We need a spraying drone for field crops. We'd build it for one of the big farm machinery groups, who sell it through their dealers to spraying contractors. They buy 30,000 a year and push our price down every January, so aim for 4,500 dollars ex works without the battery. It has to carry 40 kg, which is 40 litres of spray. Ready to fly with its battery but no liquid it should weigh 50 kg. With a full tank it should hover on 12 kW for 7.5 minutes. If one motor quits, it must still come down under control.

The battery is fixed, because the dealers already have the chargers: 52.2 V, 30 Ah, 12 kg. Below its lid it is 270 x 127 mm, with a 39.2 mm wide rail down each end, 293.4 mm across the rails. Its latch and blade contacts are part of it. Contractors take off from tracks and headlands, so keep it under 3.5 m wide over the rotor tips. Between fields it rides on 1.5 x 1.5 m of truck deck. One person gets it ready or packs it away without tools, and no catch may need more than 120 N. Battery and tank must lift out without tools too. We want 10 litres a minute, with drops the pilot can set from 100 to 250 microns in flight, and the pilot must see how much liquid is left. It lives in rain, dust and pesticide, and gets hosed down every evening.

For making it, we have machining, sheet metal, welding, moulding, painting, wiring and final assembly in house. The usual suppliers are close by for castings, forgings, extrusions, pressings, rubber, composites, blow moulding, springs, fasteners, circuit boards and motors. Tooling money is there if the volume pays it back.

The designer's answer:

**Lifting 90 kg inside 3.5 m**

Payload and aircraft make 90 kg, so the rotors lift 883 N. The battery holds 52.2 x 30 = 1,566 Wh. At 12 kW that lasts 7.8 minutes, so the hover power decides everything else.

Four single rotors are the simplest layout, but one dead motor brings them down. Eight single rotors on a ring survive that. Inside 3.5 m they can be 1.02 m across, which gives 6.5 m² of disc, but also eight arms to pack away. Four coaxial pairs of 1,372 mm rotors give 4 x 1.48 = 5.9 m², on four arms. I take the pairs. Their ideal hover power is 883^1.5 / √(2 x 1.2 x 5.9) = 7.0 kW, so motors and blades together must reach 58%.

Each pair lifts 221 N. I buy frameless, sensorless outrunner sets, a 100 x 33 mm stator with its magnet ring, good for 12 N m lasting and 19 N m peak. At 12 N m and 1,630 rpm each draws 45 A from the battery, and in hover 29 A. Torque goes with power^(2/3), so hover takes roughly 12 x (29/45)^(2/3) = 9 N m. If one motor stops, its partner must give the power of both, 12 x (58/45)^(2/3) = 14 N m, or say 15 N m with the dead blades in its way. That is under its peak, but the peak is for seconds, and 49 x 15/12 = 61 A a phase is more than its plug's 55 A. The plug must be larger, and the time that a hot motor holds 15 N m must be measured against a whole descent.

**Getting 3.1 m onto the truck**

Arms that unplug would mean handling live power contacts every day, so the arms fold. Each swings on a near-vertical pivot and lies along the frame. Both arms of one side want the same place. I therefore let the front arm rise 6° from its hinge's plane, and the rear arm drop 16°. Halfway along the frame their axes then pass about 110 mm apart. The frame itself slopes 11° nose down, which brings all four pods to one height in flight. The rear arms fold first, then the front ones, and each snaps into two sprung jaws.

Hover puts 221 N x 0.79 m = 175 N m on a front hinge. The pivot's bosses are about 74 mm apart, centre to centre, so each takes 2.4 kN. The arm tube is 48 mm outside and 44 inside. Where it leaves its root, the stress is 221 x 711 / 3,190 = 49 MPa. At both motors' peak torque it is 49 x 19/9 = 103 MPa. Aluminium, which yields near 240 MPa, would carry that as well, but four such tubes weigh about 1 kg more than carbon. Mass is short, so I pay for carbon here.

The lock must hold the arm on its hard stop without play. A screwed clamp needs a tool or strong fingers. I use a link and a lever whose cam passes centre by 10°. The link should pull about 1.5 kN at 77 mm from the pivot, or 115 N m. A front pair leans 4° across its arm, so its thrust would fold the arm with 221 x sin 4° x 0.78 = 12 N m, and one motor can add 19 N m. A rear pair leans the other way, and presses its arm onto the stop. A cupped screw under the cam sets the lever to 90 N. A Hall switch reports that the arm is open.

**Frame, and what hangs in it**

Two extruded side tubes, 30 x 62 mm, stand 300 mm apart, with a die-cast end frame at each end. The tank drops in between them, and the battery behind it. The extrusion brings its own screw ports, so the ends need only tapping, and the long cables run inside. An end frame milled from solid would need no die, but at 60,000 a year it can't meet the price. A380 die casting can, with a 3 mm web and draft inside the forks.

The arm roots are hollow, because cable and hose pass through the hinge. That hollow needs a sand core, so the roots are gravity die cast in A356.

The landing legs are bent aluminium tubes, 26 mm across. The front ones rake 32° forward, so the skids reach ahead of the centre of mass even when only the rear arms are folded.

**A tank that is weighed but can't leave**

A float alone shows only one level. I stand the tank on three load cells with locating cones, and a float switch marks the end. Anything that clamps the tank would be weighed as liquid. Yet a full tank with its pumps, about 45 kg, can pull upward with 45 x 9.81 x 2 = 880 N if a gust drops the aircraft at 2 g net. So each side has a 6 mm ball lock pin through a 12 mm eye. The tank can rise 2 mm and sink 4 mm before they touch. Pull two pins, unplug two hoses and a cable by hand, and it lifts out.

The tank is blow-moulded HDPE, 2.6 mm thick. A groove round its trunk keeps the full tank from bulging against the frame.

Two pumps hang under the sump, so they stay flooded. Each feeds one rear arm through an 8 mm hose. Fixed nozzles tie drop size to pressure, and so to flow. Spinning discs, 74 mm across, set it by speed, up to 16,000 rpm at low flow.

**Rotors that can be built 240,000 times a year**

Each bell is die cast, and only its fits are turned. It runs on two 6805 bearings on a fixed hollow spindle. Through the lower spindles pass the antenna leads at the front, and hose and cable for the discs at the rear.

Laid-up carbon blades are lighter and stiffer. The price decides for moulded PA6-GF30, with root and eye cored from below so that they cool evenly. At 2,500 rpm a 0.22 kg blade pulls 0.22 x 0.33 x 262² = 5 kN. A clamp ties both blade bolts together beyond the blades, so the posts don't carry that alone.

**Power**

At 90 kg, hover draws 12,000 / 52.2 = 230 A. Each arm has a 90 A feed that splits to two controllers. Stators and magnet rings, controllers, pump and atomiser motors, radars, cameras and sensors are bought.

**Assembly and service**

The frame goes together first, then legs, boards and arms. The cables, and the rear arms' hoses, are drawn into the arm tubes with slit rubber guides. Motors are built on the bench, and their four screws are reached through windows in the bell. Tank, propellers, shells and battery come last. A rotor's blades come off with two bolts, and the sump filter unscrews from below.

**Check against the brief**

- Payload, 40 kg: the tank holds a little over 40 litres by rough sum, to be measured.
- Mass, 50 kg: missed. The parts add up to about 53 kg and the wiring to 2.8 kg. So 5.8 kg must come out, plus whatever the new catches, fuses, plugs and atomiser motors add. All 16 blades weigh 3.5 kg, so carbon ones aren't enough, and castings and motors must give too, though a lighter motor must still manage 15 N m when its partner stops.
- Hover, 12 kW for 7.5 minutes: missed with a full tank. At 96 kg I expect 13.2 kW and 7.1 minutes. With 34 litres the aircraft is back at 90 kg and 7.8 minutes. All this is to be tested. Getting down to 50 kg empty does the same; failing that, would the buyer take 34 litres a flight? Either way, 7.5 minutes at 12 kW take 1,500 of the battery's 1,566 Wh, and whether it gives them at 230 A must be measured.
- One motor out: to be tested.
- Under 3.5 m wide: met, about 3.14 m over the lower rotors, which stand furthest out.
- Deck of 1.5 x 1.5 m: met, about 1.15 m long and 1.25 m over loose blades; a strap on the arm draws them in.
- No catch over 120 N: to be tested. The levers are set for 90 N, and an arm should leave its jaws at about 100 N. Folding needs no tool. One person can fold the arms in turn, but with battery and tank out about 39 kg remain, too much for one person to lift onto the deck. That takes a ramp or a hoist.
- Battery and tank out without tools: met. The battery has a thumb latch. For the tank, two hoses and a cable are unplugged and the cable is pulled out of its clip, all by hand.
- Battery fit: to be tested. On nominal sizes 0.4 mm is free beside each rail and 0.3 mm at its face, which is little on a 293 mm moulding. The guides must be opened up to suit the dealers' batteries, measured cold and warm, and the socket with them, since its mouth leaves the blades only 0.5 mm a side.
- 10 litres a minute: to be tested; the pumps are meant for 6 each. Drop size: to be tested, and the finest drops are in doubt at full flow. At 16,000 rpm a disc's rim runs at 62 m/s, so 5 litres a minute take 0.083 x 62² = 320 W, and its motor gives 130 W. A stronger one, with its cable and fuse, must be sized for the speed that 100 microns need.
- Liquid left: to be tested on the load cells.
- Hosing down: missed. The controllers, the pump and atomiser motors and the radio and spray modules are sealed, and the boards are potted. But many signal plugs, on the boards and on the units, and the controllers' motor and power plugs are open types, and must give way to sealed ones before release. The flight module, radars, cameras, lamps, positioning antennas, flow meter and level switch are specified without a seal, and must be ordered sealed too. The rotor motors are open for cooling air and need a wash test, and their bearings must be ordered with seals. What pesticide does to the ASA shells and polycarbonate lamps isn't shown; a soak under load must settle their material.
- Price: not costed. Die castings, extrusions and moulded blades serve it; carbon blades, if the weight calls for them, would work against it.

Some weak spots remain. The tank's wall at the front seat may stand near 21 MPa when full, close to HDPE's yield, and needs a creep test. A wider seat, still to be sized, must bring that near 7 MPa, which HDPE bears for years in cool water. Warmth and the wetting agents in pesticide can crack it at less, so the creep test must include both. The lock lever has no second catch. Each must get a sprung one, opened by thumb. The arm's switch sees the arm but not a lever left open, so the catch needs a switch too. Both then bar a start on the ground, but in flight they can only warn the pilot. The arm feeds have no fuse but the battery's own, which saves weight and loss. A shorted controller could stop all eight rotors, so each controller must get a fuse that blows before its feed's, and each feed one that blows before the battery's. They must also be quicker than the battery's electronic switch, yet carry a motor whose partner has stopped; both are to be tested. The battery's electronic switch is the only isolator. The battery must be out whenever someone handles the blades.

**Catches, fuses and weight still owed**

The model that follows has none of these changes. The catches and their switches, the fuses, front seat, battery guides and socket, atomiser motors, larger motor plugs, and the sealed plugs, bearings and units hold up its release, and so does the weight.

design.py (build123d, millimetres) builds the pieces and their assembly, and ends with product, the parts list, where each made piece names the folder of its shop programs. Its other words: bodies: what moves as one, the first standing still; joins: how the copies of a body hold; joints: a tree, each at 0 in the pose drawn; stops: copies that meet at the end of a range; springs: their two ends; order: each copy with the way it comes from, and how far; show: about six seconds of the product at work; limbs: a latch, tab or flap that bends as part of its piece; yearly: how many are made in a year; spec: the ratings, loads, sizes and flows of such a product; drives: what moves each axis; tools: tool points with their payload; balances: it walks, flies, swims or balances; harnesses: wires and cables with their ends, holds and runs, cut to length. Part 1 of 4:

FILE: design.py
"""Agricultural spraying drone: 40 litres, four folding arms, eight coaxial rotors. The nose points to -y."""

import math
from functools import cache

from build123d import *


DRAFT = 1.0
CAST_DRAFT = 1.5
WALL = 2.5  # mouldings
RUBBER_FIT = 0.4  # a rubber plug is so much too large, on each side
PITCH = {2: 0.4, 2.5: 0.45, 3: 0.5, 4: 0.7, 5: 0.8, 6: 1.0, 8: 1.25, 20: 1.5}  # ISO 261 coarse; the tank's ports are fine
CLEAR = {2: 2.4, 2.5: 2.9, 3: 3.4, 4: 4.5, 5: 5.5, 6: 6.6}  # ISO 273 medium
BOSS_D, PILOT_D = 6.2, 2.3  # for 2.9 tapping screws
BOTH = (1, -1)
X, Y, Z = Vector(1, 0, 0), Vector(0, 1, 0), Vector(0, 0, 1)


def grid(u, v):
    return [(a * u, b * v) for a in BOTH for b in BOTH]


def polar(radius, angle):
    return radius * math.cos(math.radians(angle)), radius * math.sin(math.radians(angle))


def slope(angle):
    return math.tan(math.radians(angle))


def mirrored(half):
    """The corners of an outline that is symmetric about u = 0."""
    return [*half, *[(-c[0], *c[1:]) for c in reversed(half) if c[0]]]


# Sizes

# Skeleton
FRAME_HEIGHT, FRAME_SLOPE = 598, 11  # the frame's middle above the ground; it slopes nose down
PIVOT_X, PIVOT_Y, PIVOT_Z = 228, 302, 8
HINGE_LEAN, ARM_SWEEP = 5, 31
TUBE_START, TUBE_OFFSET = 14, 34  # the arm's axis, seen from its pivot
MOTOR_CANT = 5
ARMS = {"front": {"length": 773, "rise": 6, "roll": -4, "fold": 117.5, "rest": -95, "park": (182, 192)},
        "rear": {"length": 663, "rise": -16, "roll": 13, "fold": 118.5, "rest": -10, "park": (207, 187)}}
BODY = Pos(0, 0, FRAME_HEIGHT) * Rot(FRAME_SLOPE, 0, 0)
ENDS = {"front": Location(), "rear": Rot(0, 0, 180)}

# Frame tubes
FRAME_HALF = 266  # half the length of a side tube
SIDE_X, SIDE_W, TUBE_H = 165, 30, 62
SIDE_WALL, SIDE_ROOF, SIDE_FLOOR = 2, 3, 6
SIDE_SCREW_Z = 27  # in the solid corners
SIDE_PORTS = grid(9.5, 22)  # screw ports
BAY_HALF = SIDE_X - SIDE_W / 2
CROSS_W, CROSS_WALL, CROSS_PORT_Z = 20, 1.6, 11
CROSS_Y = {"front": -250, "rear": 100}
CELL_Y, CELL_SCREWS = 50, grid(3.6, 29)
HOSE_SLOT, HOSE_OUT = (118, 178), 6

# End frames
WEB, WEB_PAD, BOARD_BOSS = 3, 6, 11
CHANNEL_X, CHANNEL_Z, CHANNEL_Y, CHANNEL_WALL = 135, 47, 325, 4
FORK_X, FORK_Y, FORK_GAP, FORK_OUT, FORK_DRAFT = 146, 375, 31, 37.5, 0.75
CABLE_TRAY_LUGS = grid(124, 30)
POWER_TRAY_LUGS = [(124, -30), (-124, -30), (52, 30), (-52, 30)]
SHELL_SCREW_X, SHELL_SCREW_Y = (45, 112), -314
STOP_X, DETECTOR_X, DETECTOR_Z = 191, 209, 2
LOCK_BOLT, SPRING_PIN = (-5, -76), (-16, -77.2)  # from the pivot, along and across the arm
PLATE_PEGS, PEG_HOLE = [(-28, -24), (-6, -48)], 4.2
PIVOT_D, PIVOT_BOSS_D, PIVOT_OUT = 8, 17, 42.5

# Landing gear
LEG_D, LEG_WALL, LEG_BEND, LEG_SPLAY = 26, 1.8, 65, 6.5
LEG_X, LEG_Y = SIDE_X + 2, {"front": -205, "rear": 228}  # on the side tube; the brackets keep out of the bay
LEG_RAKE = {"front": -32, "rear": 4}  # the skids reach ahead of the centre of mass when only the rear arms are folded
BRACKET_SCREWS = {"front": (-52, 26), "rear": (-27, 27)}
BRACKET_FLANGE, LEG_START, LEG_SOCKET, LEG_BOLT = 6, 22, 63, -49
CROSSBAR_D, CROSSBAR_WALL = 20, 1.5
CROSSBAR_DOWN = {"front": 325, "rear": 392}  # along the leg
TEE_HALF, TEE_SEAT, TEE_REACH, TEE_BOLT, TEE_LEAN, TEE_BORE = 24, 17, 50, 35, 5.7, CROSSBAR_D + 0.6

# Arm rests and battery guides
REST_SCREW, REST_MARGIN = 18, 5
JAW_W, JAW_T, JAW_PLAY, JAW_MOUTH = 28, 4.5, 0.8, 41.5  # an arm takes about 100 N to leave its jaws
JAW_ROOT, JAW_SWING = 10, 7.6
BATTERY_Y, GUIDE_HALF, GUIDE_TOP, GUIDE_SCREW = 178, 40, 45, 29

# Arms
ARM_D, ARM_BORE, ARM_SEAT, ARM_PAST = 48, 44, 3, 30  # the tube starts at its seat and runs past the motors' axis
ROOT_HALF, ROOT_CHEEK, ROOT_TAIL, ROOT_FACE, ROOT_FLANK, ROOT_SIDE = 29.5, 5.5, -42, 12, -6, -63
SOCKET_D, SOCKET_LENGTH, SOCKET_WAY, SOCKET_LEAD, RIVET_X = 55, 62, 40, 0.8, 44
BOND_LINE, PIVOT_SHANK, PIVOT_WASHER = 0.1, PIVOT_D - 0.08, 2
PIVOT_GRIP, PIVOT_THREAD = 2 * PIVOT_OUT - 0.6, 11  # short of the fork, so that the nut squeezes the friction plates
CATCH_X, ADJUSTER_HEAD, ADJUSTER_LENGTH, CUP_DEPTH = (27, 36), (10, 4.6), 13, 1  # the cam lies in a cupped screw, which is set for 90 N on the lever
MAGNET_X, MAGNET_Z, MAGNET_D, MAGNET_T = -21, 23.5, 6, 3  # it faces the detector, and gives it 15 mT
LINK_LENGTH, LINK_GAP, LINK_BAR, LINK_SWING = 63, 12, 6, 19
LINK_GIVE = 5.8  # the cam stays in its cup while the lever opens, and swings the link out by so many degrees
CAM_R, CAM_THROW, CAM_PAST, LEVER_LENGTH, LEVER_SWING = 9, 5.5, 10, 76, 62  # the cam shuts 10 degrees past centre
CAM_AT = polar(CAM_THROW, 180 + CAM_PAST)
ADJUSTER_X, ADJUSTER_Y = LOCK_BOLT[0] + LINK_LENGTH + CAM_AT[0] - CAM_R + CUP_DEPTH - ADJUSTER_HEAD[1], LOCK_BOLT[1] + CAM_AT[1]
SPRING_PIN_D = 3.05
SHAFT_D, LEVER_T, LEVER_SHOULDER = 5, 5, 6
GRIP_START, GRIP_BARB = 48, 51
COLLAR_X, COLLAR_LENGTH = 142, 20
ESC_X, ESC_HALF, ESC_SEAT, ESC_THICK = (-192, -55), 27, 28, 26
ESC_SCREWS = [(x, z) for x in (-165, -75) for z in (-21.5, 21.5)]
ESC_EAR_X, ESC_EAR_Z, ESC_EAR_T, ESC_PEG_X = (-165, -100), 34, 3.2, -120
ESC_PLUG_Y, GROMMET_WAY = 46, (11, 10.8)
GUIDE_T, GUIDE_X, GUIDE_HOLES = 3, (24, -90), [(8, 14.2), (-10, 14)]  # height and diameter
GUIDE_SLIT, SPLICE_X = 4, -62
BASE_PAD, BASE_HALF, BASE_EAR, BASE_PIN_X = 38, 30, 7, 24.5
BASE_SCREW, GUARD_SCREW = (22, 33), (33, 30)
GUARD_PROFILE, GUARD_FLAT = [(58.5, 68), (64, 68, 3), (82, 36, 10)], 79
GUARD_ROOM = [(70, 32, 20), (58.5, 54, 10)]
GUARD_SEAT, GUARD_THREAD = GUARD_SCREW[0] + 10, (3, 7, 2.2, 1.5, 7, 3)  # a shoulder screw: diameter and length of thread, neck and head

# Motors: z runs from the seat on the motor base toward the blades
STATOR_D, STATOR_BORE, STATOR_Z = 100, 68, (22, 55)
WINDING = 6  # end turns
RING_D, RING_BORE, AIR_GAP, RING_Z = 112, 107, 0.5, (20, 60)
MOTOR_SCREWS = [polar(26, 45 + 90 * k) for k in range(4)]  # they are driven through the bell's windows
MOTOR_LEAD = (-17, 39)
CARRIER_FLOOR, CARRIER_HUB = 5, 18
SPINDLE_D, SPINDLE_BORE, SPINDLE_COLLAR, SPINDLE_END = 25, 20.2, 28, 72
BEARING_D, BEARING_W, BEARING_Z = 37, 7, (36, 61)  # 6805
BEARING_SEAT, BEARING_JOURNAL = BEARING_D - 0.02, SPINDLE_D + 0.01  # N7 and k6
SPACER_BORE, SPACER_LENGTH = SPINDLE_D + 0.2, BEARING_Z[1] - BEARING_Z[0] - BEARING_W
CIRCLIP_GROOVE = (23.9, 1.3)  # DIN 471, 25 x 1.2
BELL_TOP, BELL_DECK, POST_R, POST_D, POST_TOP = 68, 4, 41, 19.8, 82
COVER_D, COVER_VANES, COVER_SCREWS = 136, 18, [polar(48, 45 + 90 * k) for k in range(4)]
BLADE_BOLT_D, BLADE_PILOT, BLADE_THREAD, BLADE_HEAD = 14, (10, 5), (8, 17.5), (20, 5)  # diameter and length
BLADE_BOLT_PLAY, BLADE_KEY = 0.03, (6, 3.5)
WASHER_T, EYE_T, EYE_D, CLAMP_T, DISC_SPRING_H = 1, 9, 38, 5.2, 1.3
BLADE_SHOULDER = 2 * WASHER_T + EYE_T + CLAMP_T + DISC_SPRING_H
STOCK, GRINDING = 0.5, 0.3  # left on castings for the lathe and the grinder
ADAPTER_D, ADAPTER_BORE, ADAPTER_THREAD, ADAPTER_TIP_D, ADAPTER_END = 20, 14, (68, 86), 18, 130  # M20 x 1
ADAPTER_GROOVE, ADAPTER_HEAD = (116, 119, 16.4), (24, 4)
HEAD_FLATS, TIP_FLATS, TIP_FLAT_START = 21, 16, 121  # they clock the shaft in the motor base, and the spray rod on the shaft

# Blades, 54 x 20 inch: radius, chord, leading edge ahead of the pivot line, angle, thickness
ROTOR_R = 686
BLADE_ROWS = [(50, 32, 16, 0, 8.6), (75, 35, 17, 5, 8.6), (105, 48, 20, 15, 7.8), (140, 72, 27, 21, 6.3), (180, 91, 33, 21.5, 6.1), (230, 95, 34, 19, 6), (300, 87, 31, 15, 5.7),
              (390, 75, 27, 11.7, 5.3), (490, 62, 22, 9.4, 4.6), (590, 50, 17, 7.8, 3.5), (ROTOR_R, 37, 10, 6.7, 2.6)]
BLADE_CAMBER, BLADE_EDGE = 0.035, 1.1
BLADE_SKIN, BLADE_FLUTES, FLUTE_X, EYE_POCKETS = 3.5, (-4.5, 2.5, 9.5), (16.5, 100), (13, 4.2, 12)  # root and eye are cored out from below
BLADE_CONE = 1.1  # it offsets the droop at rest, and eases the root in flight

# Tank: the centres of its rounded corners, in the frame's coordinates
TANK_WALL, TANK_R, SUMP_R, TANK_BLEND, TANK_SEAM, TANK_MIDDLE = 2.6, 24, 18, 5, -148, -80
TANK_STEP, SUMP_FLOOR, SUMP_FRONT, SUMP_BACK = -272, -338, -226, TANK_SEAM + SUMP_R
TANK_HEAD = [(140, -274, 90), (172, -235, 90), (178, TANK_SEAM, 90), (173, 82, 90), (132, -270, 112), (168, -226, 110), (178, TANK_SEAM, 113), (173, 80, 109),
             (100, -250, 132), (112, -218, 139), (114, TANK_SEAM, 148), (110, 66, 143)]
TANK_TRUNK = [(123 - abs(y - TANK_SEAM) * slope(DRAFT), y, z) for z in (92, TANK_STEP + TANK_R) for y in (-206, TANK_SEAM, 62)]
TANK_SUMP = [(120, SUMP_FRONT + SUMP_R, -245), (121, TANK_SEAM, -245), (91, SUMP_FRONT + SUMP_R, SUMP_FLOOR + SUMP_R), (92, TANK_SEAM, SUMP_FLOOR + SUMP_R)]
WAIST_Z, WAIST_W, WAIST_DEPTH = -12, 12, 12
NECK_LEAN, NECK_LENGTH = 28, 96
NECK = Pos(128.5, TANK_SEAM, 100) * Rot(0, NECK_LEAN, 0) * Pos(0, 0, NECK_LENGTH)  # on the filler's rim
NECK_D, CAP_D, CAP_PLAY, CAP_TURN = 140, 180, 0.8, 56
LUG_W, LUG_OUT, LUG_ROUND, LUG_Z = 30, 3, 25, (-11.6, -10, -5.5, -1.5)  # hollow beads of a bayonet: the heights of foot, crest and head
CAP_LUG, CAP_RAMP, CAP_DETENT = (-LUG_W / 2 - 28, LUG_W / 2 + 0.3), 2.5, 0.5
CAP_LUG_TOP = LUG_Z[0] + (LUG_Z[1] - LUG_Z[0]) * CAP_PLAY / LUG_OUT
GASKET_T, GASKET_SQUEEZED = 6, 4.3
VENT_AT, GAUGE_Z = (-85, 20), -303
PORT_THREAD, PORT_CORE, PORT_HOLE, PORT_BOSS = 20, 18.5, 24, (32, 10)  # M20 x 1.5, in bosses that are welded on
PORT_GLAND = (22, 27.6, 1.5)  # for an O-ring 22 x 2: inside, outside and depth
SEAT_H, CELL_H, CONE_H = 17, 18, 13

# The tank's ball lock pins
TANK_PIN_D = 6  # pin diameter
TANK_PIN_GRIP = 20  # grip length, shoulder to balls
TANK_PIN_TIP = 7  # length past the grip
TANK_PIN_BALL = 2.2  # ball diameter
TANK_PIN_OVER = 7  # across the balls, locked
TANK_PIN_SHOULDER = 10  # shoulder diameter
TANK_PIN_ST = 2  # shoulder thickness
TANK_PIN_HL = 32  # handle length
TANK_PIN_HW = 12  # handle width
TANK_PIN_HH = 13  # handle height
TANK_PIN_BUTTON = 6  # button diameter
TANK_PIN_TRAVEL = 2.5  # button travel

# Tank locks, one on each side tube beside the tank's middle: z runs up from the tube's roof
SHOULDER_Z, TANK_PIN_Z, TANK_LIFT, TANK_SINK = CELL_H + SEAT_H, 19, 2, 4  # the tank is free to lift and to sink so far, so that the cells take all its weight
CLEVIS_HALF, CLEVIS_W, CLEVIS_CHEEK, CLEVIS_FLANGE, CLEVIS_LEAD, CLEVIS_BORE = 60, TANK_PIN_GRIP - 0.2, 4, (22, 3), 1.5, TANK_PIN_D + 0.1
ANCHOR_HALF, ANCHOR_W, ANCHOR_FOOT, ANCHOR_WEB, ANCHOR_BOSS = 34, SIDE_W - 1, 3, (4.5, 36), (9, 7.5)
ANCHOR_EYE, ANCHOR_EYE_Z = TANK_PIN_D + TANK_LIFT + TANK_SINK, TANK_PIN_Z + (TANK_LIFT - TANK_SINK) / 2
ANCHOR_SCREWS = [(way * SIDE_PORTS[0][0], way * 27) for way in BOTH]  # in the solid corners
ANCHOR_PEGS, ANCHOR_PEG = [(0, way * 15) for way in BOTH], (PEG_HOLE - 0.4, 2.5)

# Pumps under the sump's low end, where their air rises back into the tank; the meter under the tank's step
PUMP_Y, PUMP_Z, PUMP_X = -190, SUMP_FLOOR - 32, 46
PUMP_D, PUMP_LENGTH, PUMP_EARS = 56, 100, [(34, 28), (-34, 62)]
VOLUTE_D, VOLUTE_BORE, VOLUTE_DEPTH, VOLUTE_SCREWS = 50, 43, 14, [polar(29, 45 + 90 * k) for k in range(4)]
OUTLET_Z, OUTLET_REACH, OUTLET_HALF, OUTLET_FOOT, OUTLET_PLATE, INLET_END = -8, 40, 26, -22, 4.2, -31
INLET_GLAND = (13.4, 16.5, 3.2)  # for an O-ring 13 x 2: inside, outside and length
TRAY_Z, METER_Y, ADAPTER_Y, UNIT_EAR = TANK_STEP - 3, 28, 69, 58
HOSE_D, IMPELLER_SEAT = 8, -6
CLIP_AT, CLIP_BORE, CLIP_HEIGHT = (-116, -85), 7, 6.5

# Spray rods: z runs down from the lower motor's seat; rows are z, offset toward the frame, diameter
ROD_ROWS = [(103, 0, 27), (150, 0, 29), (175, -6, 35), (232, -49, 40), (250, -55, 50), (296, -55, 50)]
ROD_BOSS, ROD_RIBS, ROD_SCREWS = 3.4, (-6, 6), [(17, 112), (-17, 112), (13, 178), (-26, 270), (-84, 270)]
ATOMISER_X, ATOMISER_Z, ATOMISER_D = -55, (258, 316), 40
DISC_D, DISC_Z = 74, 328

# Nose and tail: the centres of their rounded corners, in an end frame's coordinates
SHELL_R, SHELL_WALL, SHELL_SEAM = 16, 2.2, -CHANNEL_Z
NOSE = [(122, -296, SHELL_SEAM), (180, -400, SHELL_SEAM), (180, -470, SHELL_SEAM), (174, -508, SHELL_SEAM), (55, -530, SHELL_SEAM),
        (120, -300, 56), (166, -400, 42), (175, -470, 30), (169, -502, 26), (55, -520, 26),
        (115, -335, -66), (150, -400, -66), (150, -470, -66), (145, -498, -61), (50, -518, -59)]
HUMP = [(85, -300, 35), (85, -470, 15), (62, -524, 5), (40, -300, 72), (42, -472, 72), (48, -512, 52)]
TAIL = [(118, -284, SHELL_SEAM), (124, -372, SHELL_SEAM), (85, -428, SHELL_SEAM), (115, -287, 62), (119, -366, 54), (78, -418, 36),
        (108, -305, -66), (106, -372, -66), (72, -414, -66)]
SKINS = {"front": (NOSE, HUMP), "rear": (TAIL,)}
ARM_NOTCH = {"front": (-404, 54, -304), "rear": (-350, 50, -260)}  # its forward edge, its top, and where the roof ends
TUB_FLOOR = -66 - SHELL_R + SHELL_WALL
COVER_Y, COVER_BOLTS = -488, [(100, -62), (-100, -62), (112, 24), (-112, 24)]
RADAR_AT, RADAR_D, RADAR_H, RADAR_BAND = (0, -440, 72 + SHELL_R), 80, 140, 46
RADAR_SCREWS = [polar(27, 90 + 120 * k) for k in range(3)]
LOUVRE_X, LOUVRE_Y, LOUVRE_DEPTH, LOUVRE_PANEL = (60, 72), range(-440, -359, 9), 2.5, (3.5, 0.6)
DRAIN_D, DRAINS = 6, {"front": [(x, COVER_Y + 7) for x in (-125, -45, 45, 125)], "rear": [(x, -306) for x in (-80, 0, 80)]}  # at each tub's low end
LAMP_X, LAMP_Y, LAMP_Z, LAMP_W, LAMP_H, LAMP_SCREW = 154, -510, -2, 34, 70, 26
RECESS, RECESS_Y = [(34, -95), (21, -8)], -500
CAMERA_AT, CAMERA_SCREW_Z = (0, -522, -66), (-20, -40)
STEREO_X, STEREO_Y, STEREO_Z, STEREO_SCREW, BEZEL_D, BEZEL_Y = 54, -518, 34, 22, 21, -539
TOWER_AT, TOWER_TOP, TOWER_D, AERIAL_H, AERIAL_SCREW = (90, -330), 106, 54, 54, 15
REAR_RADAR_AT, REAR_RADAR_SCREW = (0, -378, -66 - SHELL_R), 32
RADIO_X, SPRAY_WAY_Y, SPRAY_WAY_D, INLINE_AT = -62, -355, 25, (134, -424, -50)
MODULE_AT = {"Radio module": (RADIO_X, -425), "Spray module": (-RADIO_X, -425)}
MODULE_SIZE, MODULE_EARS = (86, 62, 18), [(-48, 20), (48, -20)]

# Boards
BOARD_T, TRAY_FLOOR, TRAY_LEDGE, TRAY_RIM, TRAY_LUG = 2.4, 2, 5.5, 10, 4
TRAY_FLANGE, TRAY_RIBS = 6.5, range(-105, 106, 14)
TRAY_POSTS = mirrored([(45, -10), (92, -3)])  # they back the board where plugs are pushed in
CABLE_BOARD = mirrored([(116, -35), (116, 35)])
POWER_BOARD = mirrored([(116, -37), (116, -12), (92, 1), (62, 5), (44, 18), (42, 32), (35, 38)])
POWER_SLOT = (0, 9, 22, 6)
POWER_X, POWER_Y, POWER_PIN = {1: 15.5, 2: -15.5, 3: -46, 4: 46}, -14, (5.5, 11)  # the arms' power sockets: hole and pitch
POWER_SOCKET, POWER_CONTACT, POWER_PLUG_TOP = (16, 26, 14), 6, 30
FLIGHT_AT, FLIGHT_SIZE, FLIGHT_SCREWS, FLIGHT_EAR = (-11, 11), (62, 42, 16), [(-26, 16), (26, -16)], 1.6
SOCKET_HALF, SOCKET_Z, BLADE_Y, POLE_X = 29, (20, 36), (248, 260), 15
SOCKET_SCREWS, BLADE_LEAD = [(x, 7 + z) for x, z in grid(46, 11)], 2.5
POWER_T, SOCKET_PIN_D, SOCKET_PITCH = 4, 2.3, 4.2
SOCKET_PINS = [*[(pole, side * (POLE_X + SOCKET_PITCH * column), SOCKET_PITCH * row) for pole, side in ((1, -1), (2, 1)) for column in (0, -1, 1, -2, 2) for row in (0, -1, 1)],
               (3, 0, 2.4), (4, 0, -2.4)]

# Battery
BATTERY_HALF, BATTERY_DEPTH, BATTERY_FOOT, BATTERY_TOP = 135, 64, -185, 122
LATCH_W, LATCH_BARB, LATCH_TRAVEL = 22, 2.8, 4

# Arms 1 to 4 are front right, front left, rear left, rear right: end, hand, the upper rotor's spin, the rotors' angles from the arm
CORNERS = {1: ("front", -1, 1, (86, -2)), 2: ("front", 1, -1, (-77, -129)), 3: ("rear", -1, 1, (-172, -120)), 4: ("rear", 1, -1, (114, 122))}
BLADE_LAG = {"lower blade 1b": 6, "upper blade 2b": 15, "lower blade 2b": 11, "upper blade 4a": 3, "upper blade 4b": -4, "lower blade 4a": -2}
BLADE_FOLD, BLADE_SWING = 90, {"upper": (-147, 131), "lower": (-139, 137)}

CAN, PHASES = ["CAN_H", "CAN_L"], ["PHASE_U", "PHASE_V", "PHASE_W"]
BUS_NETS, POWER_NETS = ["GND", *CAN], ["GND", "VBAT"]
ARM_NETS = {k: [f"UPPER{k}", "GND", *CAN, f"LOWER{k}", "GND", *CAN, *([f"VDISC{k}", "GND", f"DISC{k}"] if k > 2 else [])] for k in CORNERS}
DETECTOR_NETS = {k: ["+5V", "GND", f"LOCKED{k}"] for k in CORNERS}
TRUNK_NETS = {k: [pump, f"VAUX{k}", "GND", "GND", "+5V", "GND", f"UPPER{k}", f"LOWER{k}", f"DISC{k}", f"LOCKED{k}", *data] for k, pump, data in ((3, "VPUMP_L", CAN), (4, "VPUMP_R", ["BAT_TX", "BAT_RX"]))}
SPRAY_NETS = {"left": ["VPUMP_L", "GND", "PUMP_L"], "right": ["VPUMP_R", "GND", "PUMP_R"], "meter": ["VSPRAY", "GND", "FLOW_L", "FLOW_R"], "gauge": ["+5V", "GND", "LEVEL"]}
SOCKETS = {
    "front": {"arm 1": ("J1", (-67, -23), ARM_NETS[1]), "arm 2": ("J2", (83, -21), ARM_NETS[2]),
              "detector 1": ("J3", (-48, -22), DETECTOR_NETS[1]), "detector 2": ("J4", (63, -21), DETECTOR_NETS[2]),
              "trunk 3": ("J5", (65, 8), TRUNK_NETS[3]), "trunk 4": ("J6", (-66, 13), TRUNK_NETS[4]),
              "lamp 1": ("J7", (99, 20), ["VLAMP", "GND", "LAMP"]), "lamp 2": ("J8", (-103, 17), ["VLAMP", "GND", "LAMP"]),
              "radar": ("J9", (31, 6), ["VRADAR", *BUS_NETS]), "rear radar": ("J10", (106, -15), ["+12V", *BUS_NETS]), "radio": ("J11", (-24, -22), ["VRADIO", *BUS_NETS, "+5V"]),
              "weight": ("J12", (36, -22), [net for k in (1, 2, 3) for net in ("+5V", "GND", f"WEIGHT{k}")]),
              "payload": ("J13", (-102, -18), [*SPRAY_NETS["left"], *SPRAY_NETS["right"], *SPRAY_NETS["meter"], "+5V", "LEVEL"]),
              "spray": ("J14", (6, -22), ["VSPRAY", *BUS_NETS, "PUMP_L", "PUMP_R", "FLOW_L", "FLOW_R", "LEVEL", "DISC4", "DISC3", "WEIGHT1", "WEIGHT2", "WEIGHT3"])},
    "rear": {**{f"power {k}": (f"J{k}", (x, POWER_Y), POWER_NETS) for k, x in POWER_X.items()},
             "arm 3": ("J5", (-103, -22), ARM_NETS[3]), "arm 4": ("J6", (103, -22), ARM_NETS[4]),
             "detector 3": ("J7", (-74, -28), DETECTOR_NETS[3]), "detector 4": ("J8", (74, -28), DETECTOR_NETS[4]),
             "trunk 3": ("J9", (-74, -10), TRUNK_NETS[3]), "trunk 4": ("J10", (74, -10), TRUNK_NETS[4])}}

# Plugs (width, thickness, depth), and the ports of bought units (plug, mouth, way out, row of pins)
PLUGS = {"Powerpole 3": (23.7, 7.9, 8), "XT90 2": (21, 10, 10), "M5 4": (7, 7, 5), "JST PH 3": (7.8, 4.5, 4.5), "JST PH 4": (9.8, 4.5, 4.5), "JST PH 5": (11.8, 4.5, 4.5), "JST XH 3": (9.8, 5.7, 6), "JST GH 3": (5, 4.2, 3),
         "JST GH 4": (6.2, 4.2, 3), "JST PHD 2x7": (15.8, 5, 4.5), "SMA": (8, 8, 4), "M8 3": (11, 11, 7), "M8 4": (11, 11, 7), "M17 12": (21, 21, 10)}
MODULE_TOP = MODULE_SIZE[2] - 6
PORTS = {
    "Speed controller": {name: (by, (ESC_X[1], y, z), X, Z) for name, by, y, z in (("motor", "Powerpole 3", ESC_PLUG_Y, 13.5), ("power", "XT90 2", ESC_PLUG_Y + 1, -11), ("signal", "M5 4", 36, -19))},
    "Motor stator": {"lead": ("lead", (*MOTOR_LEAD, STATOR_Z[0] - WINDING), -Z, X)},
    "Arm detector": {"lead": ("lead", (0, 20, 19), Z, X)},
    "Radio antenna": {"lead": ("lead", (0, 0, ADAPTER_END), -Z, X)},
    "Atomiser motor": {"plug": ("JST XH 3", (-9, 0, ATOMISER_Z[0]), -Z, Y), "hose": ("fitting", (4, 0, ATOMISER_Z[0]), -Z, X)},
    "Load cell": {"under": ("JST GH 3", (0, 0, 0), -Z, X), "side": ("JST GH 3", (-13, 0, 5), -X, Y)},
    "Radar base": {"plug": ("JST PH 4", (0, 0, 0), -Z, X)},
    "Rear radar": {"plug": ("JST PH 4", (0, 0, 0), Z, X)},
    "Positioning antenna": {"plug": ("SMA", (0, 0, 0), -Z, X)},
    "Lamp": {"plug": ("JST PH 3", (0, 0, 0), -Z, X)},
    "Stereo camera": {"plug": ("JST GH 4", (0, 0, -14), -Z, X)},
    "Camera gimbal": {"plug": ("JST GH 4", (0, RECESS_Y - CAMERA_AT[1], sum(CAMERA_SCREW_Z) / 2 - CAMERA_AT[2]), Y, X)},
    "Radio module": {name: (by, (u, v, MODULE_TOP), Z, X) for name, by, u, v in (
        ("aerial 1", "SMA", -10, 18), ("aerial 2", "SMA", 35, 18), ("position 1", "SMA", 20, 18), ("position 2", "SMA", 5, 18),
        ("plug", "JST PH 5", -28, 18), ("Stereo camera", "JST GH 4", 18, -20), ("Camera gimbal", "JST GH 4", 33, -20))},
    "Spray module": {"plug": ("JST PHD 2x7", (-25, 18, MODULE_TOP), Z, X)},
    "Pump motor": {"lead": ("lead", (PUMP_D / 2, 0, PUMP_LENGTH - 14), X, Z)},
    "Volute": {"hose": ("fitting", (OUTLET_REACH, 0, OUTLET_Z), X, Z)},
    "Level gauge": {"lead": ("lead", (0, 0, 12), Z, X)},
    "Flow meter": {"lead": ("lead", (0, 0, -48), -Z, X),
                   **{f"in {side}": ("fitting", (side * (PUMP_X + OUTLET_Z), -18, -36), -Y, X) for side in BOTH},
                   **{f"out {side}": ("fitting", (side * 50, 0, -36), X * side, Y) for side in BOTH}},
    "Spray adapter": {"plug": ("M17 12", (-28, 0, -22), -Z, X), "meter": ("M8 4", (0, 0, -22), -Z, X), "gauge": ("M8 3", (28, 0, -22), -Z, X),
                      "left": ("M8 3", (50, 0, -14), X, Y), "right": ("M8 3", (-50, 0, -14), -X, Y)}}

# Lanes in a side tube (outward, up)
LANES = {"power": (-5.5, -4), "trunk": (-6.5, 9), "coax": (1, 8), "radar": (7, 8), "cell": (6, 2), "hose": (7, -8)}


# Features


def outline(corners, radius=0):
    """A flat face through corners (u, v), or (u, v, radius) where one has a radius of its own."""
    face = Face(Wire.make_polygon([c[:2] for c in corners]))
    for corner in corners:
        if r := (corner[2] if len(corner) > 2 else radius):
            face = face.fillet_2d(r, [min(face.vertices(), key=lambda v: (Vector(v) - Vector(corner[:2])).length)])
    return face if face.normal_at().Z > 0 else outline(corners[::-1], radius)


def rect(u0, u1, v0, v1, radius=0):
    return outline([(u0, v0), (u1, v0), (u1, v1), (u0, v1)], radius)


def rise(face, start, end, draft=0, on=Plane.XY):
    """The face extruded from start to end along the plane's normal, narrowing by the draft."""
    way = Z if end > start else -Z
    solid = Solid.extrude(face, Z * (end - start))
    if draft:
        solid = solid.draft(solid.faces().sort_by(Axis.Z)[1:-1], Plane((0, 0, 0), z_dir=way), draft)
    return on.location * Pos(0, 0, start) * solid


def pad(face, low, parting, high, draft=DRAFT, on=Plane.XY):
    """The face extruded both ways from a parting line, with draft."""
    return rise(face, parting, high, draft, on) + rise(face, parting, low, draft, on)


def block(x0, x1, y0, y1, z0, z1):
    return rise(rect(x0, x1, y0, y1), min(z0, z1), max(z0, z1))


def rod(start, end, d, draft=0):
    """A round bar, d across at its start; it narrows by the draft, or widens if that is negative."""
    way = Vector(end) - Vector(start)
    seat = Plane(start, z_dir=way)
    if not draft:
        return Solid.make_cylinder(d / 2, way.length, seat)
    return Solid.make_cone(d / 2, d / 2 - way.length * slope(draft), way.length, seat)


def spun(profile):
    """A profile of corners (radius, z) revolved about z."""
    return Solid.revolve(Plane.XZ.location * outline(profile), 360, Axis.Z)


def hexagon(flats):
    return outline([polar(flats / math.sqrt(3), 60 * k) for k in range(6)])


def cushion(corners, radius):
    """A faceted body with rounded edges, symmetric about x = 0; the corners are the centres of its rounds."""
    with BuildPart() as body:
        ConvexPolyhedron([(side * x, y, z) for x, y, z in corners for side in BOTH])
        offset(amount=radius, kind=Kind.ARC)
    return body.part.solid()


def cut(*tools):
    add(list(tools), mode=Mode.SUBTRACT)


def keep(solid):
    add(solid, mode=Mode.INTERSECT)


def boss(tip, root):
    """A boss for a tapping screw, cored down to the wall that it stands on."""
    down = (Vector(root) - Vector(tip)).normalized()
    add(rod(tip, Vector(root) + down, BOSS_D, -DRAFT))
    cut(rod(tip, root, PILOT_D))


def hole(at, along, d, depth, **finish):
    return {"at": tuple(Vector(at)), "along": tuple(Vector(along)), "d": d, "depth": depth, **finish}


def tapped(at, along, size, depth):
    return hole(at, along, round(size - PITCH[size], 2), depth + 3 * PITCH[size], tap=size, tap_depth=depth)


def drill(holes):
    tools = []
    for h in holes:
        r, depth = h.get("ream", h["d"]) / 2, h["depth"]
        mouth = [(h["tap"] / 2, -1), (h["tap"] / 2, h["tap_depth"]), (r, h["tap_depth"])] if "tap" in h else [(r, -1)]
        tools.append(Plane(h["at"], z_dir=h["along"]).location * spun([(0, -1), *mouth, (r, depth), (0, depth)]))
    cut(*tools)


def sockets(piece):
    """The mouths of a bought unit's sockets; in the larger ones stands the insulator of the contacts."""
    section = lambda wide, thick: Face(Wire.make_circle(wide / 2)) if wide == thick else rect(-wide / 2, wide / 2, -thick / 2, thick / 2)
    for by, at, out, row in PORTS[piece].values():
        if by in PLUGS:
            wide, thick, deep = PLUGS[by]
            mouth = section(wide, thick) - section(wide - 4, thick - 4) if thick > 6 else section(wide, thick)
            cut(rise(mouth, 0.1, -deep, on=Plane(at, x_dir=row, z_dir=out)))


def point(frame, *local):
    return (frame * Pos(*local)).position


def heading(frame, way):
    return point(frame, Vector(way)) - frame.position


# Skeleton


def fork_frame(hand):
    """On a pivot of an end frame, with z along the pivot bolt."""
    return Pos(hand * PIVOT_X, -PIVOT_Y, PIVOT_Z) * Rot(0, -hand * HINGE_LEAN, 0)


def hinge_frame(hand):
    """The same, with x along the open arm."""
    return fork_frame(hand) * Rot(0, 0, -90 + hand * (90 - ARM_SWEEP))


def socket_frame(end, hand):
    """The arm tube's axis within its root."""
    return Pos(TUBE_START, -hand * TUBE_OFFSET, 0) * Rot(0, -ARMS[end]["rise"], 0)


def hoop_frame(side):
    """The plane of a landing hoop: x runs aft along the skid, y up between the legs."""
    front, rear = (point(BODY, side * LEG_X, LEG_Y[end], -TUBE_H / 2) for end in ENDS)
    up = Vector(-side * slope(LEG_SPLAY), 0, 1)
    feet = [top - up * (top.Z - LEG_D / 2) for top in (front, rear)]
    return Plane(feet[0], x_dir=feet[1] - feet[0], z_dir=(feet[1] - feet[0]).cross(up)).location


def leg_frame(end, side):
    """At the top of a leg, with z up along it and x toward the aircraft's left."""
    hoop = hoop_frame(side)
    up = heading(hoop, polar(1, 90 + LEG_RAKE[end]))
    return Plane(point(BODY, side * LEG_X, LEG_Y[end], -TUBE_H / 2), x_dir=heading(hoop, Z), z_dir=up).location


def tee_frame(end, side):
    """On a leg where the crossbar meets it: z up the leg, x inward."""
    leg = leg_frame(end, side)
    up = heading(leg, Z)
    return Plane(point(leg, 0, 0, -CROSSBAR_DOWN[end]), x_dir=(X - up * up.X) * -side, z_dir=up).location


def tee_bolt(end, side):
    """Where a tee's branch is bolted to the crossbar."""
    return point(tee_frame(end, side) * Rot(0, -TEE_LEAN, 0), TEE_BOLT, 0, 0)


# Frame


def side_tube_section():
    """The outside and the voids of the extruded section."""
    x, z = SIDE_W / 2, TUBE_H / 2
    px, pz = SIDE_PORTS[0]
    half = [(px - 4.4, SIDE_FLOOR - z), (px - 4.4, 4.4 - pz, 3), (x - SIDE_WALL, 4.4 - pz), (x - SIDE_WALL, pz - 4.4), (px - 4.4, pz - 4.4, 3), (px - 4.4, z - SIDE_ROOF)]
    ports = [Pos(u, v) * Face(Wire.make_circle(2.1)) for u, v in SIDE_PORTS]
    return rect(-x, x, -z, z, 2), [outline(mirrored(half), 0.8), *ports]


def side_tube_holes(side):
    x, z = SIDE_W / 2, TUBE_H / 2
    return [*[tapped((u, way * FRAME_HALF, v), -way * Y, 5, 16) for u, v in SIDE_PORTS for way in BOTH],
            *[hole((out * x, y, up * CROSS_PORT_Z), -out * X, d, SIDE_WALL + 4) for out, d in ((-side, CLEAR[5]), (side, 10)) for y in CROSS_Y.values() for up in BOTH],  # the heads pass the outer wall
            *[tapped((0, LEG_Y[end] + y, -z), Z, 5, SIDE_FLOOR + 2) for end in ENDS for y in BRACKET_SCREWS[end]],
            *[tapped((0, CELL_Y + u + v, z), -Z, 3, SIDE_ROOF + 2) for u, v in CELL_SCREWS],
            hole((0, CELL_Y, z), -Z, 8, SIDE_ROOF + 4),
            *[tapped((u, TANK_MIDDLE + v, z), -Z, 4, 9) | {"depth": 10.1} for u, v in ANCHOR_SCREWS],  # the drill's point ends in the screw port
            *[hole((u, TANK_MIDDLE + v, z), -Z, PEG_HOLE, SIDE_ROOF + 2) for u, v in ANCHOR_PEGS],
            *[tapped(point(rest_frame(end, side), 0, *at) - X * side * SIDE_X, -side * X, 4, 6.5) for end in ENDS for at in rest_screws(end, side)],
            *[tapped((-side * x, BATTERY_Y + way * GUIDE_SCREW, SIDE_SCREW_Z), side * X, 4, 6.5) for way in BOTH]]


def make_side_tube(side):
    outside, voids = side_tube_section()
    with BuildPart() as tube:
        add(rise(outside.cut(*voids), -FRAME_HALF, FRAME_HALF, on=Plane.XZ))
        with BuildSketch(Plane.XY.offset(-TUBE_H / 2)):
            with Locations((side * HOSE_OUT, sum(HOSE_SLOT) / 2)):
                SlotCenterToCenter(HOSE_SLOT[1] - HOSE_SLOT[0], 12, rotation=90)  # the hose comes in here, beside the power cable
        extrude(amount=15, mode=Mode.SUBTRACT)
        drill(side_tube_holes(side))
    return tube.part


def cross_tube_section():
    x, z, inner = CROSS_W / 2, TUBE_H / 2, CROSS_W / 2 - CROSS_WALL
    ports = [Pos(0, up * CROSS_PORT_Z) for up in BOTH]
    rooms = rect(-inner, inner, SIDE_ROOF - z, z - SIDE_ROOF, 0.8).cut(*[at * rect(-x, x, -0.9, 0.9) for at in ports], *[at * Face(Wire.make_circle(4.3)) for at in ports])
    return rect(-x, x, -z, z, 2), [*rooms.faces(), *[at * Face(Wire.make_circle(2.1)) for at in ports]]


def cross_tube_holes(end):
    cell = [tapped((u + v, 0, TUBE_H / 2), -Z, 3, SIDE_ROOF + 2) for u, v in CELL_SCREWS] if end == "front" else []
    return [*[tapped((way * BAY_HALF, 0, up * CROSS_PORT_Z), -way * X, 5, 18) for way in BOTH for up in BOTH], *cell]


def make_cross_tube(end):
    outside, voids = cross_tube_section()
    with BuildPart() as tube:
        add(rise(outside.cut(*voids), -BAY_HALF, BAY_HALF, on=Plane.YZ))
        drill(cross_tube_holes(end))
    return tube.part


def fork_level(x, offset):
    """The height at x of a face that lies the offset above the fork's middle plane."""
    return PIVOT_Z + (x - PIVOT_X) * slope(HINGE_LEAN) + offset / math.cos(math.radians(HINGE_LEAN))


def channel_edge(up, height, fork, reach):
    """The top or bottom edge of an end frame's channel, from its middle out to the reach."""
    return [(CHANNEL_X, up * height), (FORK_X, fork_level(FORK_X, up * fork)), (reach, fork_level(reach, up * fork))]


def end_frame_holes():
    holes = [tapped((x, -FRAME_HALF - BOARD_BOSS, z), Y, 4, BOARD_BOSS + 2) for x, z in sorted({*CABLE_TRAY_LUGS, *POWER_TRAY_LUGS})]
    for hand in BOTH:
        hinge = hinge_frame(hand)
        down, through = heading(hinge, -Z), 2 * PIVOT_OUT + 4
        holes += [hole(point(hinge, 0, 0, PIVOT_OUT), down, PIVOT_D - 0.2, through, ream=PIVOT_D),
                  *[hole(point(hinge, u, hand * v, up * FORK_OUT), down * up, PEG_HOLE, 10) for u, v in (LOCK_BOLT, *PLATE_PEGS) for up in BOTH],
                  *[hole(point(hinge, SPRING_PIN[0], hand * SPRING_PIN[1], up * FORK_OUT), down * up, 2.8, 10, ream=3) for up in BOTH],
                  tapped((hand * DETECTOR_X, -FRAME_HALF - WEB_PAD, DETECTOR_Z), Y, 3, WEB_PAD + 2),
                  *[tapped((hand * x, SHELL_SCREW_Y, up * CHANNEL_Z), -up * Z, 3, CHANNEL_WALL + 1) for x in SHELL_SCREW_X for up in BOTH]]
    return holes


def pivot_cores(up):
    """Pins that core out the pivot's bosses."""
    mouths = [point(fork_frame(hand), 0, 0, up * (FORK_OUT - 0.5)) + Z * up * 7 for hand in BOTH]
    return [rod(mouth, mouth - Z * up * 11, PIVOT_D - 1.4, CAST_DRAFT) for mouth in mouths]


def make_end_frame(cast=False):
    face = FRAME_HALF + WEB_PAD
    spread = (FORK_Y - face) * slope(FORK_DRAFT)
    ring = lambda height, fork, reach: outline(mirrored([*channel_edge(-1, height, fork, reach), *channel_edge(1, height, fork, reach)[::-1]]))
    plan = [(PIVOT_X + 15, -FRAME_HALF), (PIVOT_X + 14, -PIVOT_Y - 3, 12), (PIVOT_X - 28, 1 - FORK_Y, 10), (FORK_X + 24, 1 - FORK_Y, 10), (FORK_X - 2, -CHANNEL_Y, 8)]
    with BuildPart() as frame:
        add(rise(ring(CHANNEL_Z, FORK_OUT, PIVOT_X + 20), FRAME_HALF, FORK_Y, on=Plane.XZ))
        cut(rise(ring(CHANNEL_Z - CHANNEL_WALL + spread, FORK_GAP + spread, PIVOT_X + 30), FORK_Y, FRAME_HALF + WEB, FORK_DRAFT, Plane.XZ))
        keep(rise(outline(mirrored(plan)), -60, 60))
        for hand in BOTH:
            add([fork_frame(hand) * rod((0, 0, up * PIVOT_OUT), (0, 0, up * (FORK_OUT - 1)), PIVOT_BOSS_D, -8) for up in BOTH])
            seat = [(hand * x, fork_level(x, up * (FORK_GAP + 2))) for x, up in ((FORK_X + 1, -1), (PIVOT_X + 6, -1), (PIVOT_X + 6, 1), (FORK_X + 1, 1))]
            add(rise(outline(seat), FRAME_HALF + 1, face, 3, Plane.XZ))
            stop = rect(hand * (STOP_X - 3.4), hand * (STOP_X + 3.4), fork_level(STOP_X, -FORK_GAP - 3), fork_level(STOP_X, FORK_GAP + 3))
            flank = ROOT_FLANK - (ROOT_HALF - ROOT_CHEEK) * slope(CAST_DRAFT)
            add(rise(stop, face - 1, face + 30, CAST_DRAFT, Plane.XZ) & hinge_frame(hand) * block(-80, 0, hand * flank, hand * 40, -50, 50))
            notch = [(hand * x, fork_level(x, up * gap)) for x, up, gap in ((PIVOT_X - 2, -1, 22), (PIVOT_X + 5, -1, 30), (PIVOT_X + 20, -1, 30), (PIVOT_X + 20, 1, 30), (PIVOT_X + 5, 1, 30), (PIVOT_X - 2, 1, 22))]
            cut(rise(outline(notch), face + 1, FRAME_HALF - 1, 3, Plane.XZ))  # the folded arm lies here
            cut(rise(rect(hand * SIDE_X - 13, hand * SIDE_X + 13, -16, 16, 5), face + 1, FRAME_HALF - 1, 3, Plane.XZ))  # cable way
            cut(*[rod((hand * SIDE_X + u, 1 - FRAME_HALF, v), (hand * SIDE_X + u, -face - 1, v), CLEAR[5], -2) for u, v in SIDE_PORTS])
        add([rod((x, -FRAME_HALF - 1, z), (x, -FRAME_HALF - BOARD_BOSS, z), 8.6, 3) for x, z in sorted({*CABLE_TRAY_LUGS, *POWER_TRAY_LUGS})])
        cut(rise(rect(-40, 40, -28, 40, 6), FRAME_HALF + WEB + 1, FRAME_HALF - 1, 3, Plane.XZ))  # the battery socket passes at the rear
        cut(*[rod((x, 1 - FRAME_HALF, z), (x, -face, z), CLEAR[4], -2) for x, z in SOCKET_SCREWS], *pivot_cores(1), *pivot_cores(-1))
        if not cast:
            drill(end_frame_holes())
    return frame.part


def bracket_seat(end, side):
    """The side tube's underside, seen from a landing bracket."""
    return leg_frame(end, side).inverse() * BODY * Pos(side * SIDE_X, LEG_Y[end], -TUBE_H / 2)


def landing_bracket_holes(end, side):
    seat = bracket_seat(end, side)
    return [*[hole(point(seat, 0, y, 0), heading(seat, -Z), CLEAR[5], BRACKET_FLANGE + 3) for y in BRACKET_SCREWS[end]],
            hole((LEG_D / 2 + 5, 0, LEG_BOLT), -X, CLEAR[4], LEG_D + 12)]

def make_landing_bracket(end, side, cast=False):
    seat = bracket_seat(end, side)
    fore, aft = (point(seat, 0, y + math.copysign(9, y), -BRACKET_FLANGE / 2).Y for y in BRACKET_SCREWS[end])
    with BuildPart() as bracket:
        add(rise(rect(-18.5, 18.5, fore, aft, 8), 40, -60, DRAFT) & seat * block(-40, 40, 1 - FRAME_HALF - LEG_Y[end], 90, -BRACKET_FLANGE, 0))
        add(rod((0, 0, -LEG_SOCKET), (0, 0, 20), LEG_D + 7, -DRAFT) & seat * block(-40, 40, -90, 90, -90, -1))
        cut(rod((0, 0, -LEG_START), (0, 0, -LEG_SOCKET - 1), LEG_D + 0.1, -0.6))
        cut(rod((0, 0, -LEG_START - 1), (0, 0, 20), LEG_D - 5, -CAST_DRAFT))
        if not cast:
            drill(landing_bracket_holes(end, side))
    return bracket.part


def hoop_corners():
    """The hoop's centre line in its own plane: front top, front foot, rear foot, rear top."""
    corners = []
    for end in ENDS:
        leg = hoop_frame(1).inverse() * leg_frame(end, 1)
        top, up = point(leg, 0, 0, -LEG_START), heading(leg, Z)
        corners.append([Vector(p.X, p.Y) for p in (top, top - up * (top.Y / up.Y))])
    return [*corners[0], *corners[1][::-1]]


def hoop_holes():
    legs = {end: hoop_frame(1).inverse() * leg_frame(end, 1) for end in ENDS}
    return [*[hole(point(leg, LEG_D / 2, 0, LEG_BOLT), -Z, CLEAR[4], LEG_D + 3) for leg in legs.values()],
            *[hole(point(leg, 0, LEG_D / 2, -CROSSBAR_DOWN[end]), heading(leg, -Y), 5.8, LEG_D + 3) for end, leg in legs.items()]]


def make_landing_hoop():
    corners = hoop_corners()
    with BuildPart() as hoop:
        with BuildLine() as path:
            FilletPolyline(*corners, radius=LEG_BEND)
        with BuildSketch(Plane(corners[0], x_dir=Z, z_dir=corners[1] - corners[0])):
            Circle(LEG_D / 2)
            Circle(LEG_D / 2 - LEG_WALL, mode=Mode.SUBTRACT)
        sweep(path=path.wire())
        drill(hoop_holes())
    return hoop.part


def crossbar_half(end):
    return round(tee_frame(end, 1).position.X - TEE_SEAT - 1)


def crossbar_holes(end):
    return [hole((tee_bolt(end, side).X, CROSSBAR_D / 2, 0), -Y, CLEAR[4], CROSSBAR_D + 3) for side in BOTH]


def make_crossbar(end):
    with BuildPart() as bar:
        with BuildSketch(Plane.YZ):
            Circle(CROSSBAR_D / 2)
            Circle(CROSSBAR_D / 2 - CROSSBAR_WALL, mode=Mode.SUBTRACT)
        extrude(amount=crossbar_half(end), both=True)
        drill(crossbar_holes(end))
    return bar.part


def make_tee_clamp(hand):
    """One of two halves that clamp a crossbar to a leg."""
    branch = Rot(0, -TEE_LEAN, 0)
    drafted = lambda face: rise(face, -hand * 0.3, -hand * 20, DRAFT, Plane.XZ)
    with BuildPart() as tee:
        add([rod((0, 0, -30), (0, 0, 30), LEG_D + 6) & drafted(rect(-20, 20, -TEE_HALF, TEE_HALF)), branch * (rod((0, 0, 0), (60, 0, 0), CROSSBAR_D + 6.4) & drafted(rect(-5, TEE_REACH, -20, 20)))])
        for at, d in ((Vector(), LEG_D), (point(branch, TEE_BOLT, 0, 0), CROSSBAR_D)):
            add(rod(at + Y * hand * (d / 2 + 4), at + Y * hand * d / 4, 10, -3))
            cut(rod(at, at + Y * hand * d, CLEAR[4] - 0.1, -DRAFT))
        cut(rod((0, 0, -30), (0, 0, 30), LEG_D), branch * rod((0, 0, 0), (60, 0, 0), TEE_BORE))
    return tee.part


def folded_arm(end):
    """The axis of the folded arm on the left side."""
    hand = 1 if end == "front" else -1
    arm = ENDS[end] * hinge_frame(hand) * Rot(0, 0, hand * ARMS[end]["fold"]) * socket_frame(end, hand)
    return Axis(arm.position, heading(arm, X))


def rest_tilt(end):
    along = folded_arm(end).direction
    return math.degrees(math.atan(along.Z / along.Y))


def rest_frame(end, side):
    """On the side tube's outer face, with x outward and y along the folded arm."""
    return Pos(side * (SIDE_X + SIDE_W / 2), point(ENDS[end], 0, ARMS[end]["rest"], 0).Y, 0) * Rot(rest_tilt(end), 0, 0) * Rot(0, 0, 90 - 90 * side)


def rest_centre(end):
    """Where the folded arm's axis passes its rest."""
    axis = folded_arm(end).located(rest_frame(end, 1).inverse())
    at = axis.position - axis.direction * (axis.position.Y / axis.direction.Y)
    return at.X, at.Z


def rest_screws(end, side):
    """The two of a rest's four holes that meet the side tube's solid corners on that side."""
    up, along = polar(1, abs(rest_tilt(end)))
    return [(way * side * math.copysign(REST_SCREW, rest_tilt(end)), way * (SIDE_SCREW_Z - REST_SCREW * along) / up) for way in BOTH]


def arm_rest_holes(end):
    return [hole((3, *at), -X, CLEAR[4], 6) for side in BOTH for at in rest_screws(end, side)]


def make_arm_rest(end, moulded=False):
    """A flanged strut from the side tube, with two sprung jaws that close past the folded arm's middle."""
    x, z = rest_centre(end)
    radius, wide, high = ARM_D / 2 + JAW_PLAY, REST_SCREW + REST_MARGIN, rest_screws(end, 1)[0][1] + REST_MARGIN
    neck, lip = max(x - radius - 10, 9), math.sqrt(radius ** 2 - JAW_MOUTH ** 2 / 4)
    strut = lambda start, inset, tip: outline([(start, inset - 19), (8, inset - 19), (neck, z + inset - 9), (tip, z + inset - 9), (tip, z + 9 - inset), (neck, z + 9 - inset), (8, 19 - inset), (start, 19 - inset)])
    mouth = lambda inset: [(lip - inset, JAW_MOUTH / 2 + inset), (lip + 9, JAW_MOUTH / 2 + 5.2 + inset)]
    with BuildSketch(mode=Mode.PRIVATE) as clip:
        Circle(radius + JAW_T)
        add([outline([(u, up * v) for u, v in (*mouth(0), *mouth(JAW_T - 1)[::-1])]) for up in BOTH])
        Circle(radius, mode=Mode.SUBTRACT)
        add(outline([(0, 0), *mouth(0), (ARM_D, 0), *[(u, -v) for u, v in mouth(0)[::-1]]]), mode=Mode.SUBTRACT)
    with BuildPart() as rest:
        add([pad(strut(2, 0, x - radius - 1), -5.5, 0, 5.5, on=Plane.XZ), pad(rect(0, 3.2, -high, high), -wide, 0, wide, 0.6, Plane.XZ)])
        cut(*[rise(strut(3.6, 3.2, x - radius), way * 6, way * 1.3, DRAFT, Plane.XZ) for way in BOTH])
        add(Pos(x, 0, z) * pad(clip.face(), -JAW_W / 2, 0, JAW_W / 2, 0.6, Plane.XZ))
        if not moulded:
            drill(arm_rest_holes(end))
    return rest.part


def make_battery_guide():
    with BuildPart() as guide:
        add(rise(rect(-GUIDE_HALF, GUIDE_HALF, -TUBE_H / 2, GUIDE_TOP, 4), 0, 3, DRAFT))
        add([rise(outline([(side * 20, -TUBE_H / 2 + 1), (side * 22.6, -TUBE_H / 2 + 1), (side * 22.6, GUIDE_TOP - 12), (side * 25.6, GUIDE_TOP - 1), (side * 23, GUIDE_TOP - 1), (side * 20, GUIDE_TOP - 12)]), 2, 13, DRAFT) for side in BOTH])
        with Locations(*[(side * GUIDE_SCREW, SIDE_SCREW_Z, 3) for side in BOTH]):
            Hole(CLEAR[4] / 2)
    return guide.part


# Arms


def root_core(end, hand, past=1):
    """The sand core: the room in a root's tail, and its socket as cast."""
    room, reach, wall = ROOT_HALF - ROOT_CHEEK, ROOT_TAIL - past, ROOT_SIDE + 5
    plan = [(reach, 14), (-8, 14), (-8, -8, 4), (6.5, -8, 3), (6.5, wall, 3), (ROOT_TAIL + 15, wall), (ROOT_TAIL + 15, ROOT_SIDE - 2), (reach, ROOT_SIDE - 2)]
    socket = rod((ARM_SEAT + 1, 0, 0), (SOCKET_LENGTH + past, 0, 0), ARM_D - 2.4) + rod((-15, 0, 0), (ARM_SEAT + 2, 0, 0), SOCKET_WAY)
    magnet_boss = rod((MAGNET_X, 0, MAGNET_Z), (MAGNET_X, hand * (ROOT_FLANK - MAGNET_T - 4), MAGNET_Z), MAGNET_D + 4.5) & rise(rect(-60, 0, hand * ROOT_FLANK, -hand * 30), 0, ROOT_HALF, CAST_DRAFT)
    return rise(outline([(c[0], hand * c[1], *c[2:]) for c in plan]), -room, room) + socket_frame(end, hand) * socket - magnet_boss


def root_holes(end, hand):
    socket = socket_frame(end, hand)
    return [hole((0, 0, ROOT_HALF), -Z, PIVOT_D - 0.2, 2 * ROOT_HALF + 4, ream=PIVOT_D),
            *[hole(point(socket, RIVET_X, 0, up * SOCKET_D / 2), heading(socket, -up * Z), 4.1, 8) for up in BOTH],
            tapped((CATCH_X[1], hand * ADJUSTER_Y, 0), -X, 6, CATCH_X[1] - CATCH_X[0] + 2),
            hole((MAGNET_X, hand * ROOT_FLANK, MAGNET_Z), -hand * Y, MAGNET_D + 0.1, MAGNET_T + 0.8)]


def make_root(end, hand, cast=False):
    socket = socket_frame(end, hand)
    handed = lambda corners: outline([(c[0], hand * c[1], *c[2:]) for c in corners])
    plan = [(ROOT_TAIL, ROOT_FLANK), (ROOT_TAIL, ROOT_SIDE + 11, 4), (ROOT_TAIL + 15, ROOT_SIDE, 4), (ROOT_FACE, ROOT_SIDE, 2), (ROOT_FACE, 8.5, 7), (-8.5, 8.5, 7), (-8.5, ROOT_FLANK, 2)]
    line, (back, face) = ADJUSTER_Y, CATCH_X
    catch = [(back, -54), (back, line - 6.5, 2), (face, line - 6.5), (face, -54)]
    gusset = [(2, 2 - SOCKET_D / 2), (back - TUBE_START + 1, line + TUBE_OFFSET + 4.5), (back - TUBE_START + 3, line + TUBE_OFFSET + 4.5), (back - TUBE_START + 3, 2 - SOCKET_D / 2)]
    with BuildPart() as root:
        add(pad(handed(plan), -ROOT_HALF, 0, ROOT_HALF, CAST_DRAFT))
        chamfer([edge for k in (0, -1) for edge in root.faces().sort_by(Axis.Z)[k].edges()], 1)  # it leads in between the friction plates
        add(socket * rod((-16, 0, 0), (SOCKET_LENGTH, 0, 0), SOCKET_D) & block(ROOT_FACE - 2, 120, -90, 90, -90, ROOT_HALF + 20))
        add(pad(handed(catch), 1 - LINK_GAP, (face - TUBE_START - 4) * slope(ARMS[end]["rise"]), LINK_GAP - 1, CAST_DRAFT))
        add(socket * pad(handed(gusset), -2.5, 0, 2.5, 20))
        cut(root_core(end, hand))
        if not cast:
            cut(socket * rod((ARM_SEAT, 0, 0), (SOCKET_LENGTH + 1, 0, 0), ARM_D + 2 * BOND_LINE))
            cut(socket * rod((SOCKET_LENGTH - SOCKET_LEAD, 0, 0), (SOCKET_LENGTH + 1, 0, 0), ARM_D + 2 * BOND_LINE, -45))
            drill(root_holes(end, hand))
    return root.part


def make_arm_tube(end):
    """Roll-wrapped carbon tube; the pin holes suit a left and a right arm."""
    length = ARMS[end]["length"]
    with BuildPart() as tube:
        add(rod((ARM_SEAT, 0, 0), (length + ARM_PAST, 0, 0), ARM_D))
        cut(rod((0, 0, 0), (length + ARM_PAST + 1, 0, 0), ARM_BORE), rod((RIVET_X, 0, -30), (RIVET_X, 0, 30), 4.1))
        cut(*[Rot(hand * ARMS[end]["roll"], 0, 0) * rod((length + up * BASE_PIN_X, 0, up * 15), (length + up * BASE_PIN_X, 0, up * 30), 4.1) for hand in BOTH for up in BOTH])
        cut(*[Rot(hand * ARMS[end]["roll"], 0, 0) * rod((length + ESC_PEG_X, -30, 0), (length + ESC_PEG_X, 30, 0), 4.1) for hand in BOTH])
        cut(*[Rot(hand * ARMS[end]["roll"], 0, 0) * rod((length - 2, 0, -10), (length - 2, 0, -30), 22) for hand in BOTH])  # hose or aerial lead
    return tube.part


def make_friction_plate(hand):
    """It is a wedge, to take up the draft of the fork. Its origin is on the root's face."""
    swing = Rot(0, 0, -90 + hand * (90 - ARM_SWEEP))
    corners = [(10, 10, 8), (-9, 10, 8), (-14, -10, 4), (-40, -10, 4), (-40, -52, 6), (10, -62, 6)]
    thick = FORK_GAP - ROOT_HALF + (PIVOT_Y - FRAME_HALF - WEB_PAD) * slope(FORK_DRAFT)
    with BuildPart() as plate:
        add(swing * rise(outline([(u, hand * v, r) for u, v, r in corners]), 0, 4, 2))
        cut(Pos(0, 0, thick) * Rot(-FORK_DRAFT, 0, 0) * block(-99, 99, -99, 99, 0, 9))
        peg = spun([(0, 1), (PEG_HOLE / 2 + 0.04, 1), (PEG_HOLE / 2 + 0.04, 4.6), (PEG_HOLE / 2 - 0.4, 5.4), (0, 5.4)])
        add([swing * Pos(u, hand * v) * peg for u, v in PLATE_PEGS])
        Hole(PIVOT_D / 2 + 0.15)
    return plate.part


def make_pivot_bolt():
    with BuildPart() as bolt:
        with BuildSketch():
            RegularPolygon(6.5, 6, major_radius=False)
        extrude(amount=5)
        add(spun([(0, 0), (PIVOT_SHANK / 2, 0), (PIVOT_SHANK / 2, 1.5 - PIVOT_GRIP), (2.5, -PIVOT_GRIP), (2.5, -PIVOT_GRIP - PIVOT_THREAD), (0, -PIVOT_GRIP - PIVOT_THREAD)]))
    return bolt.part
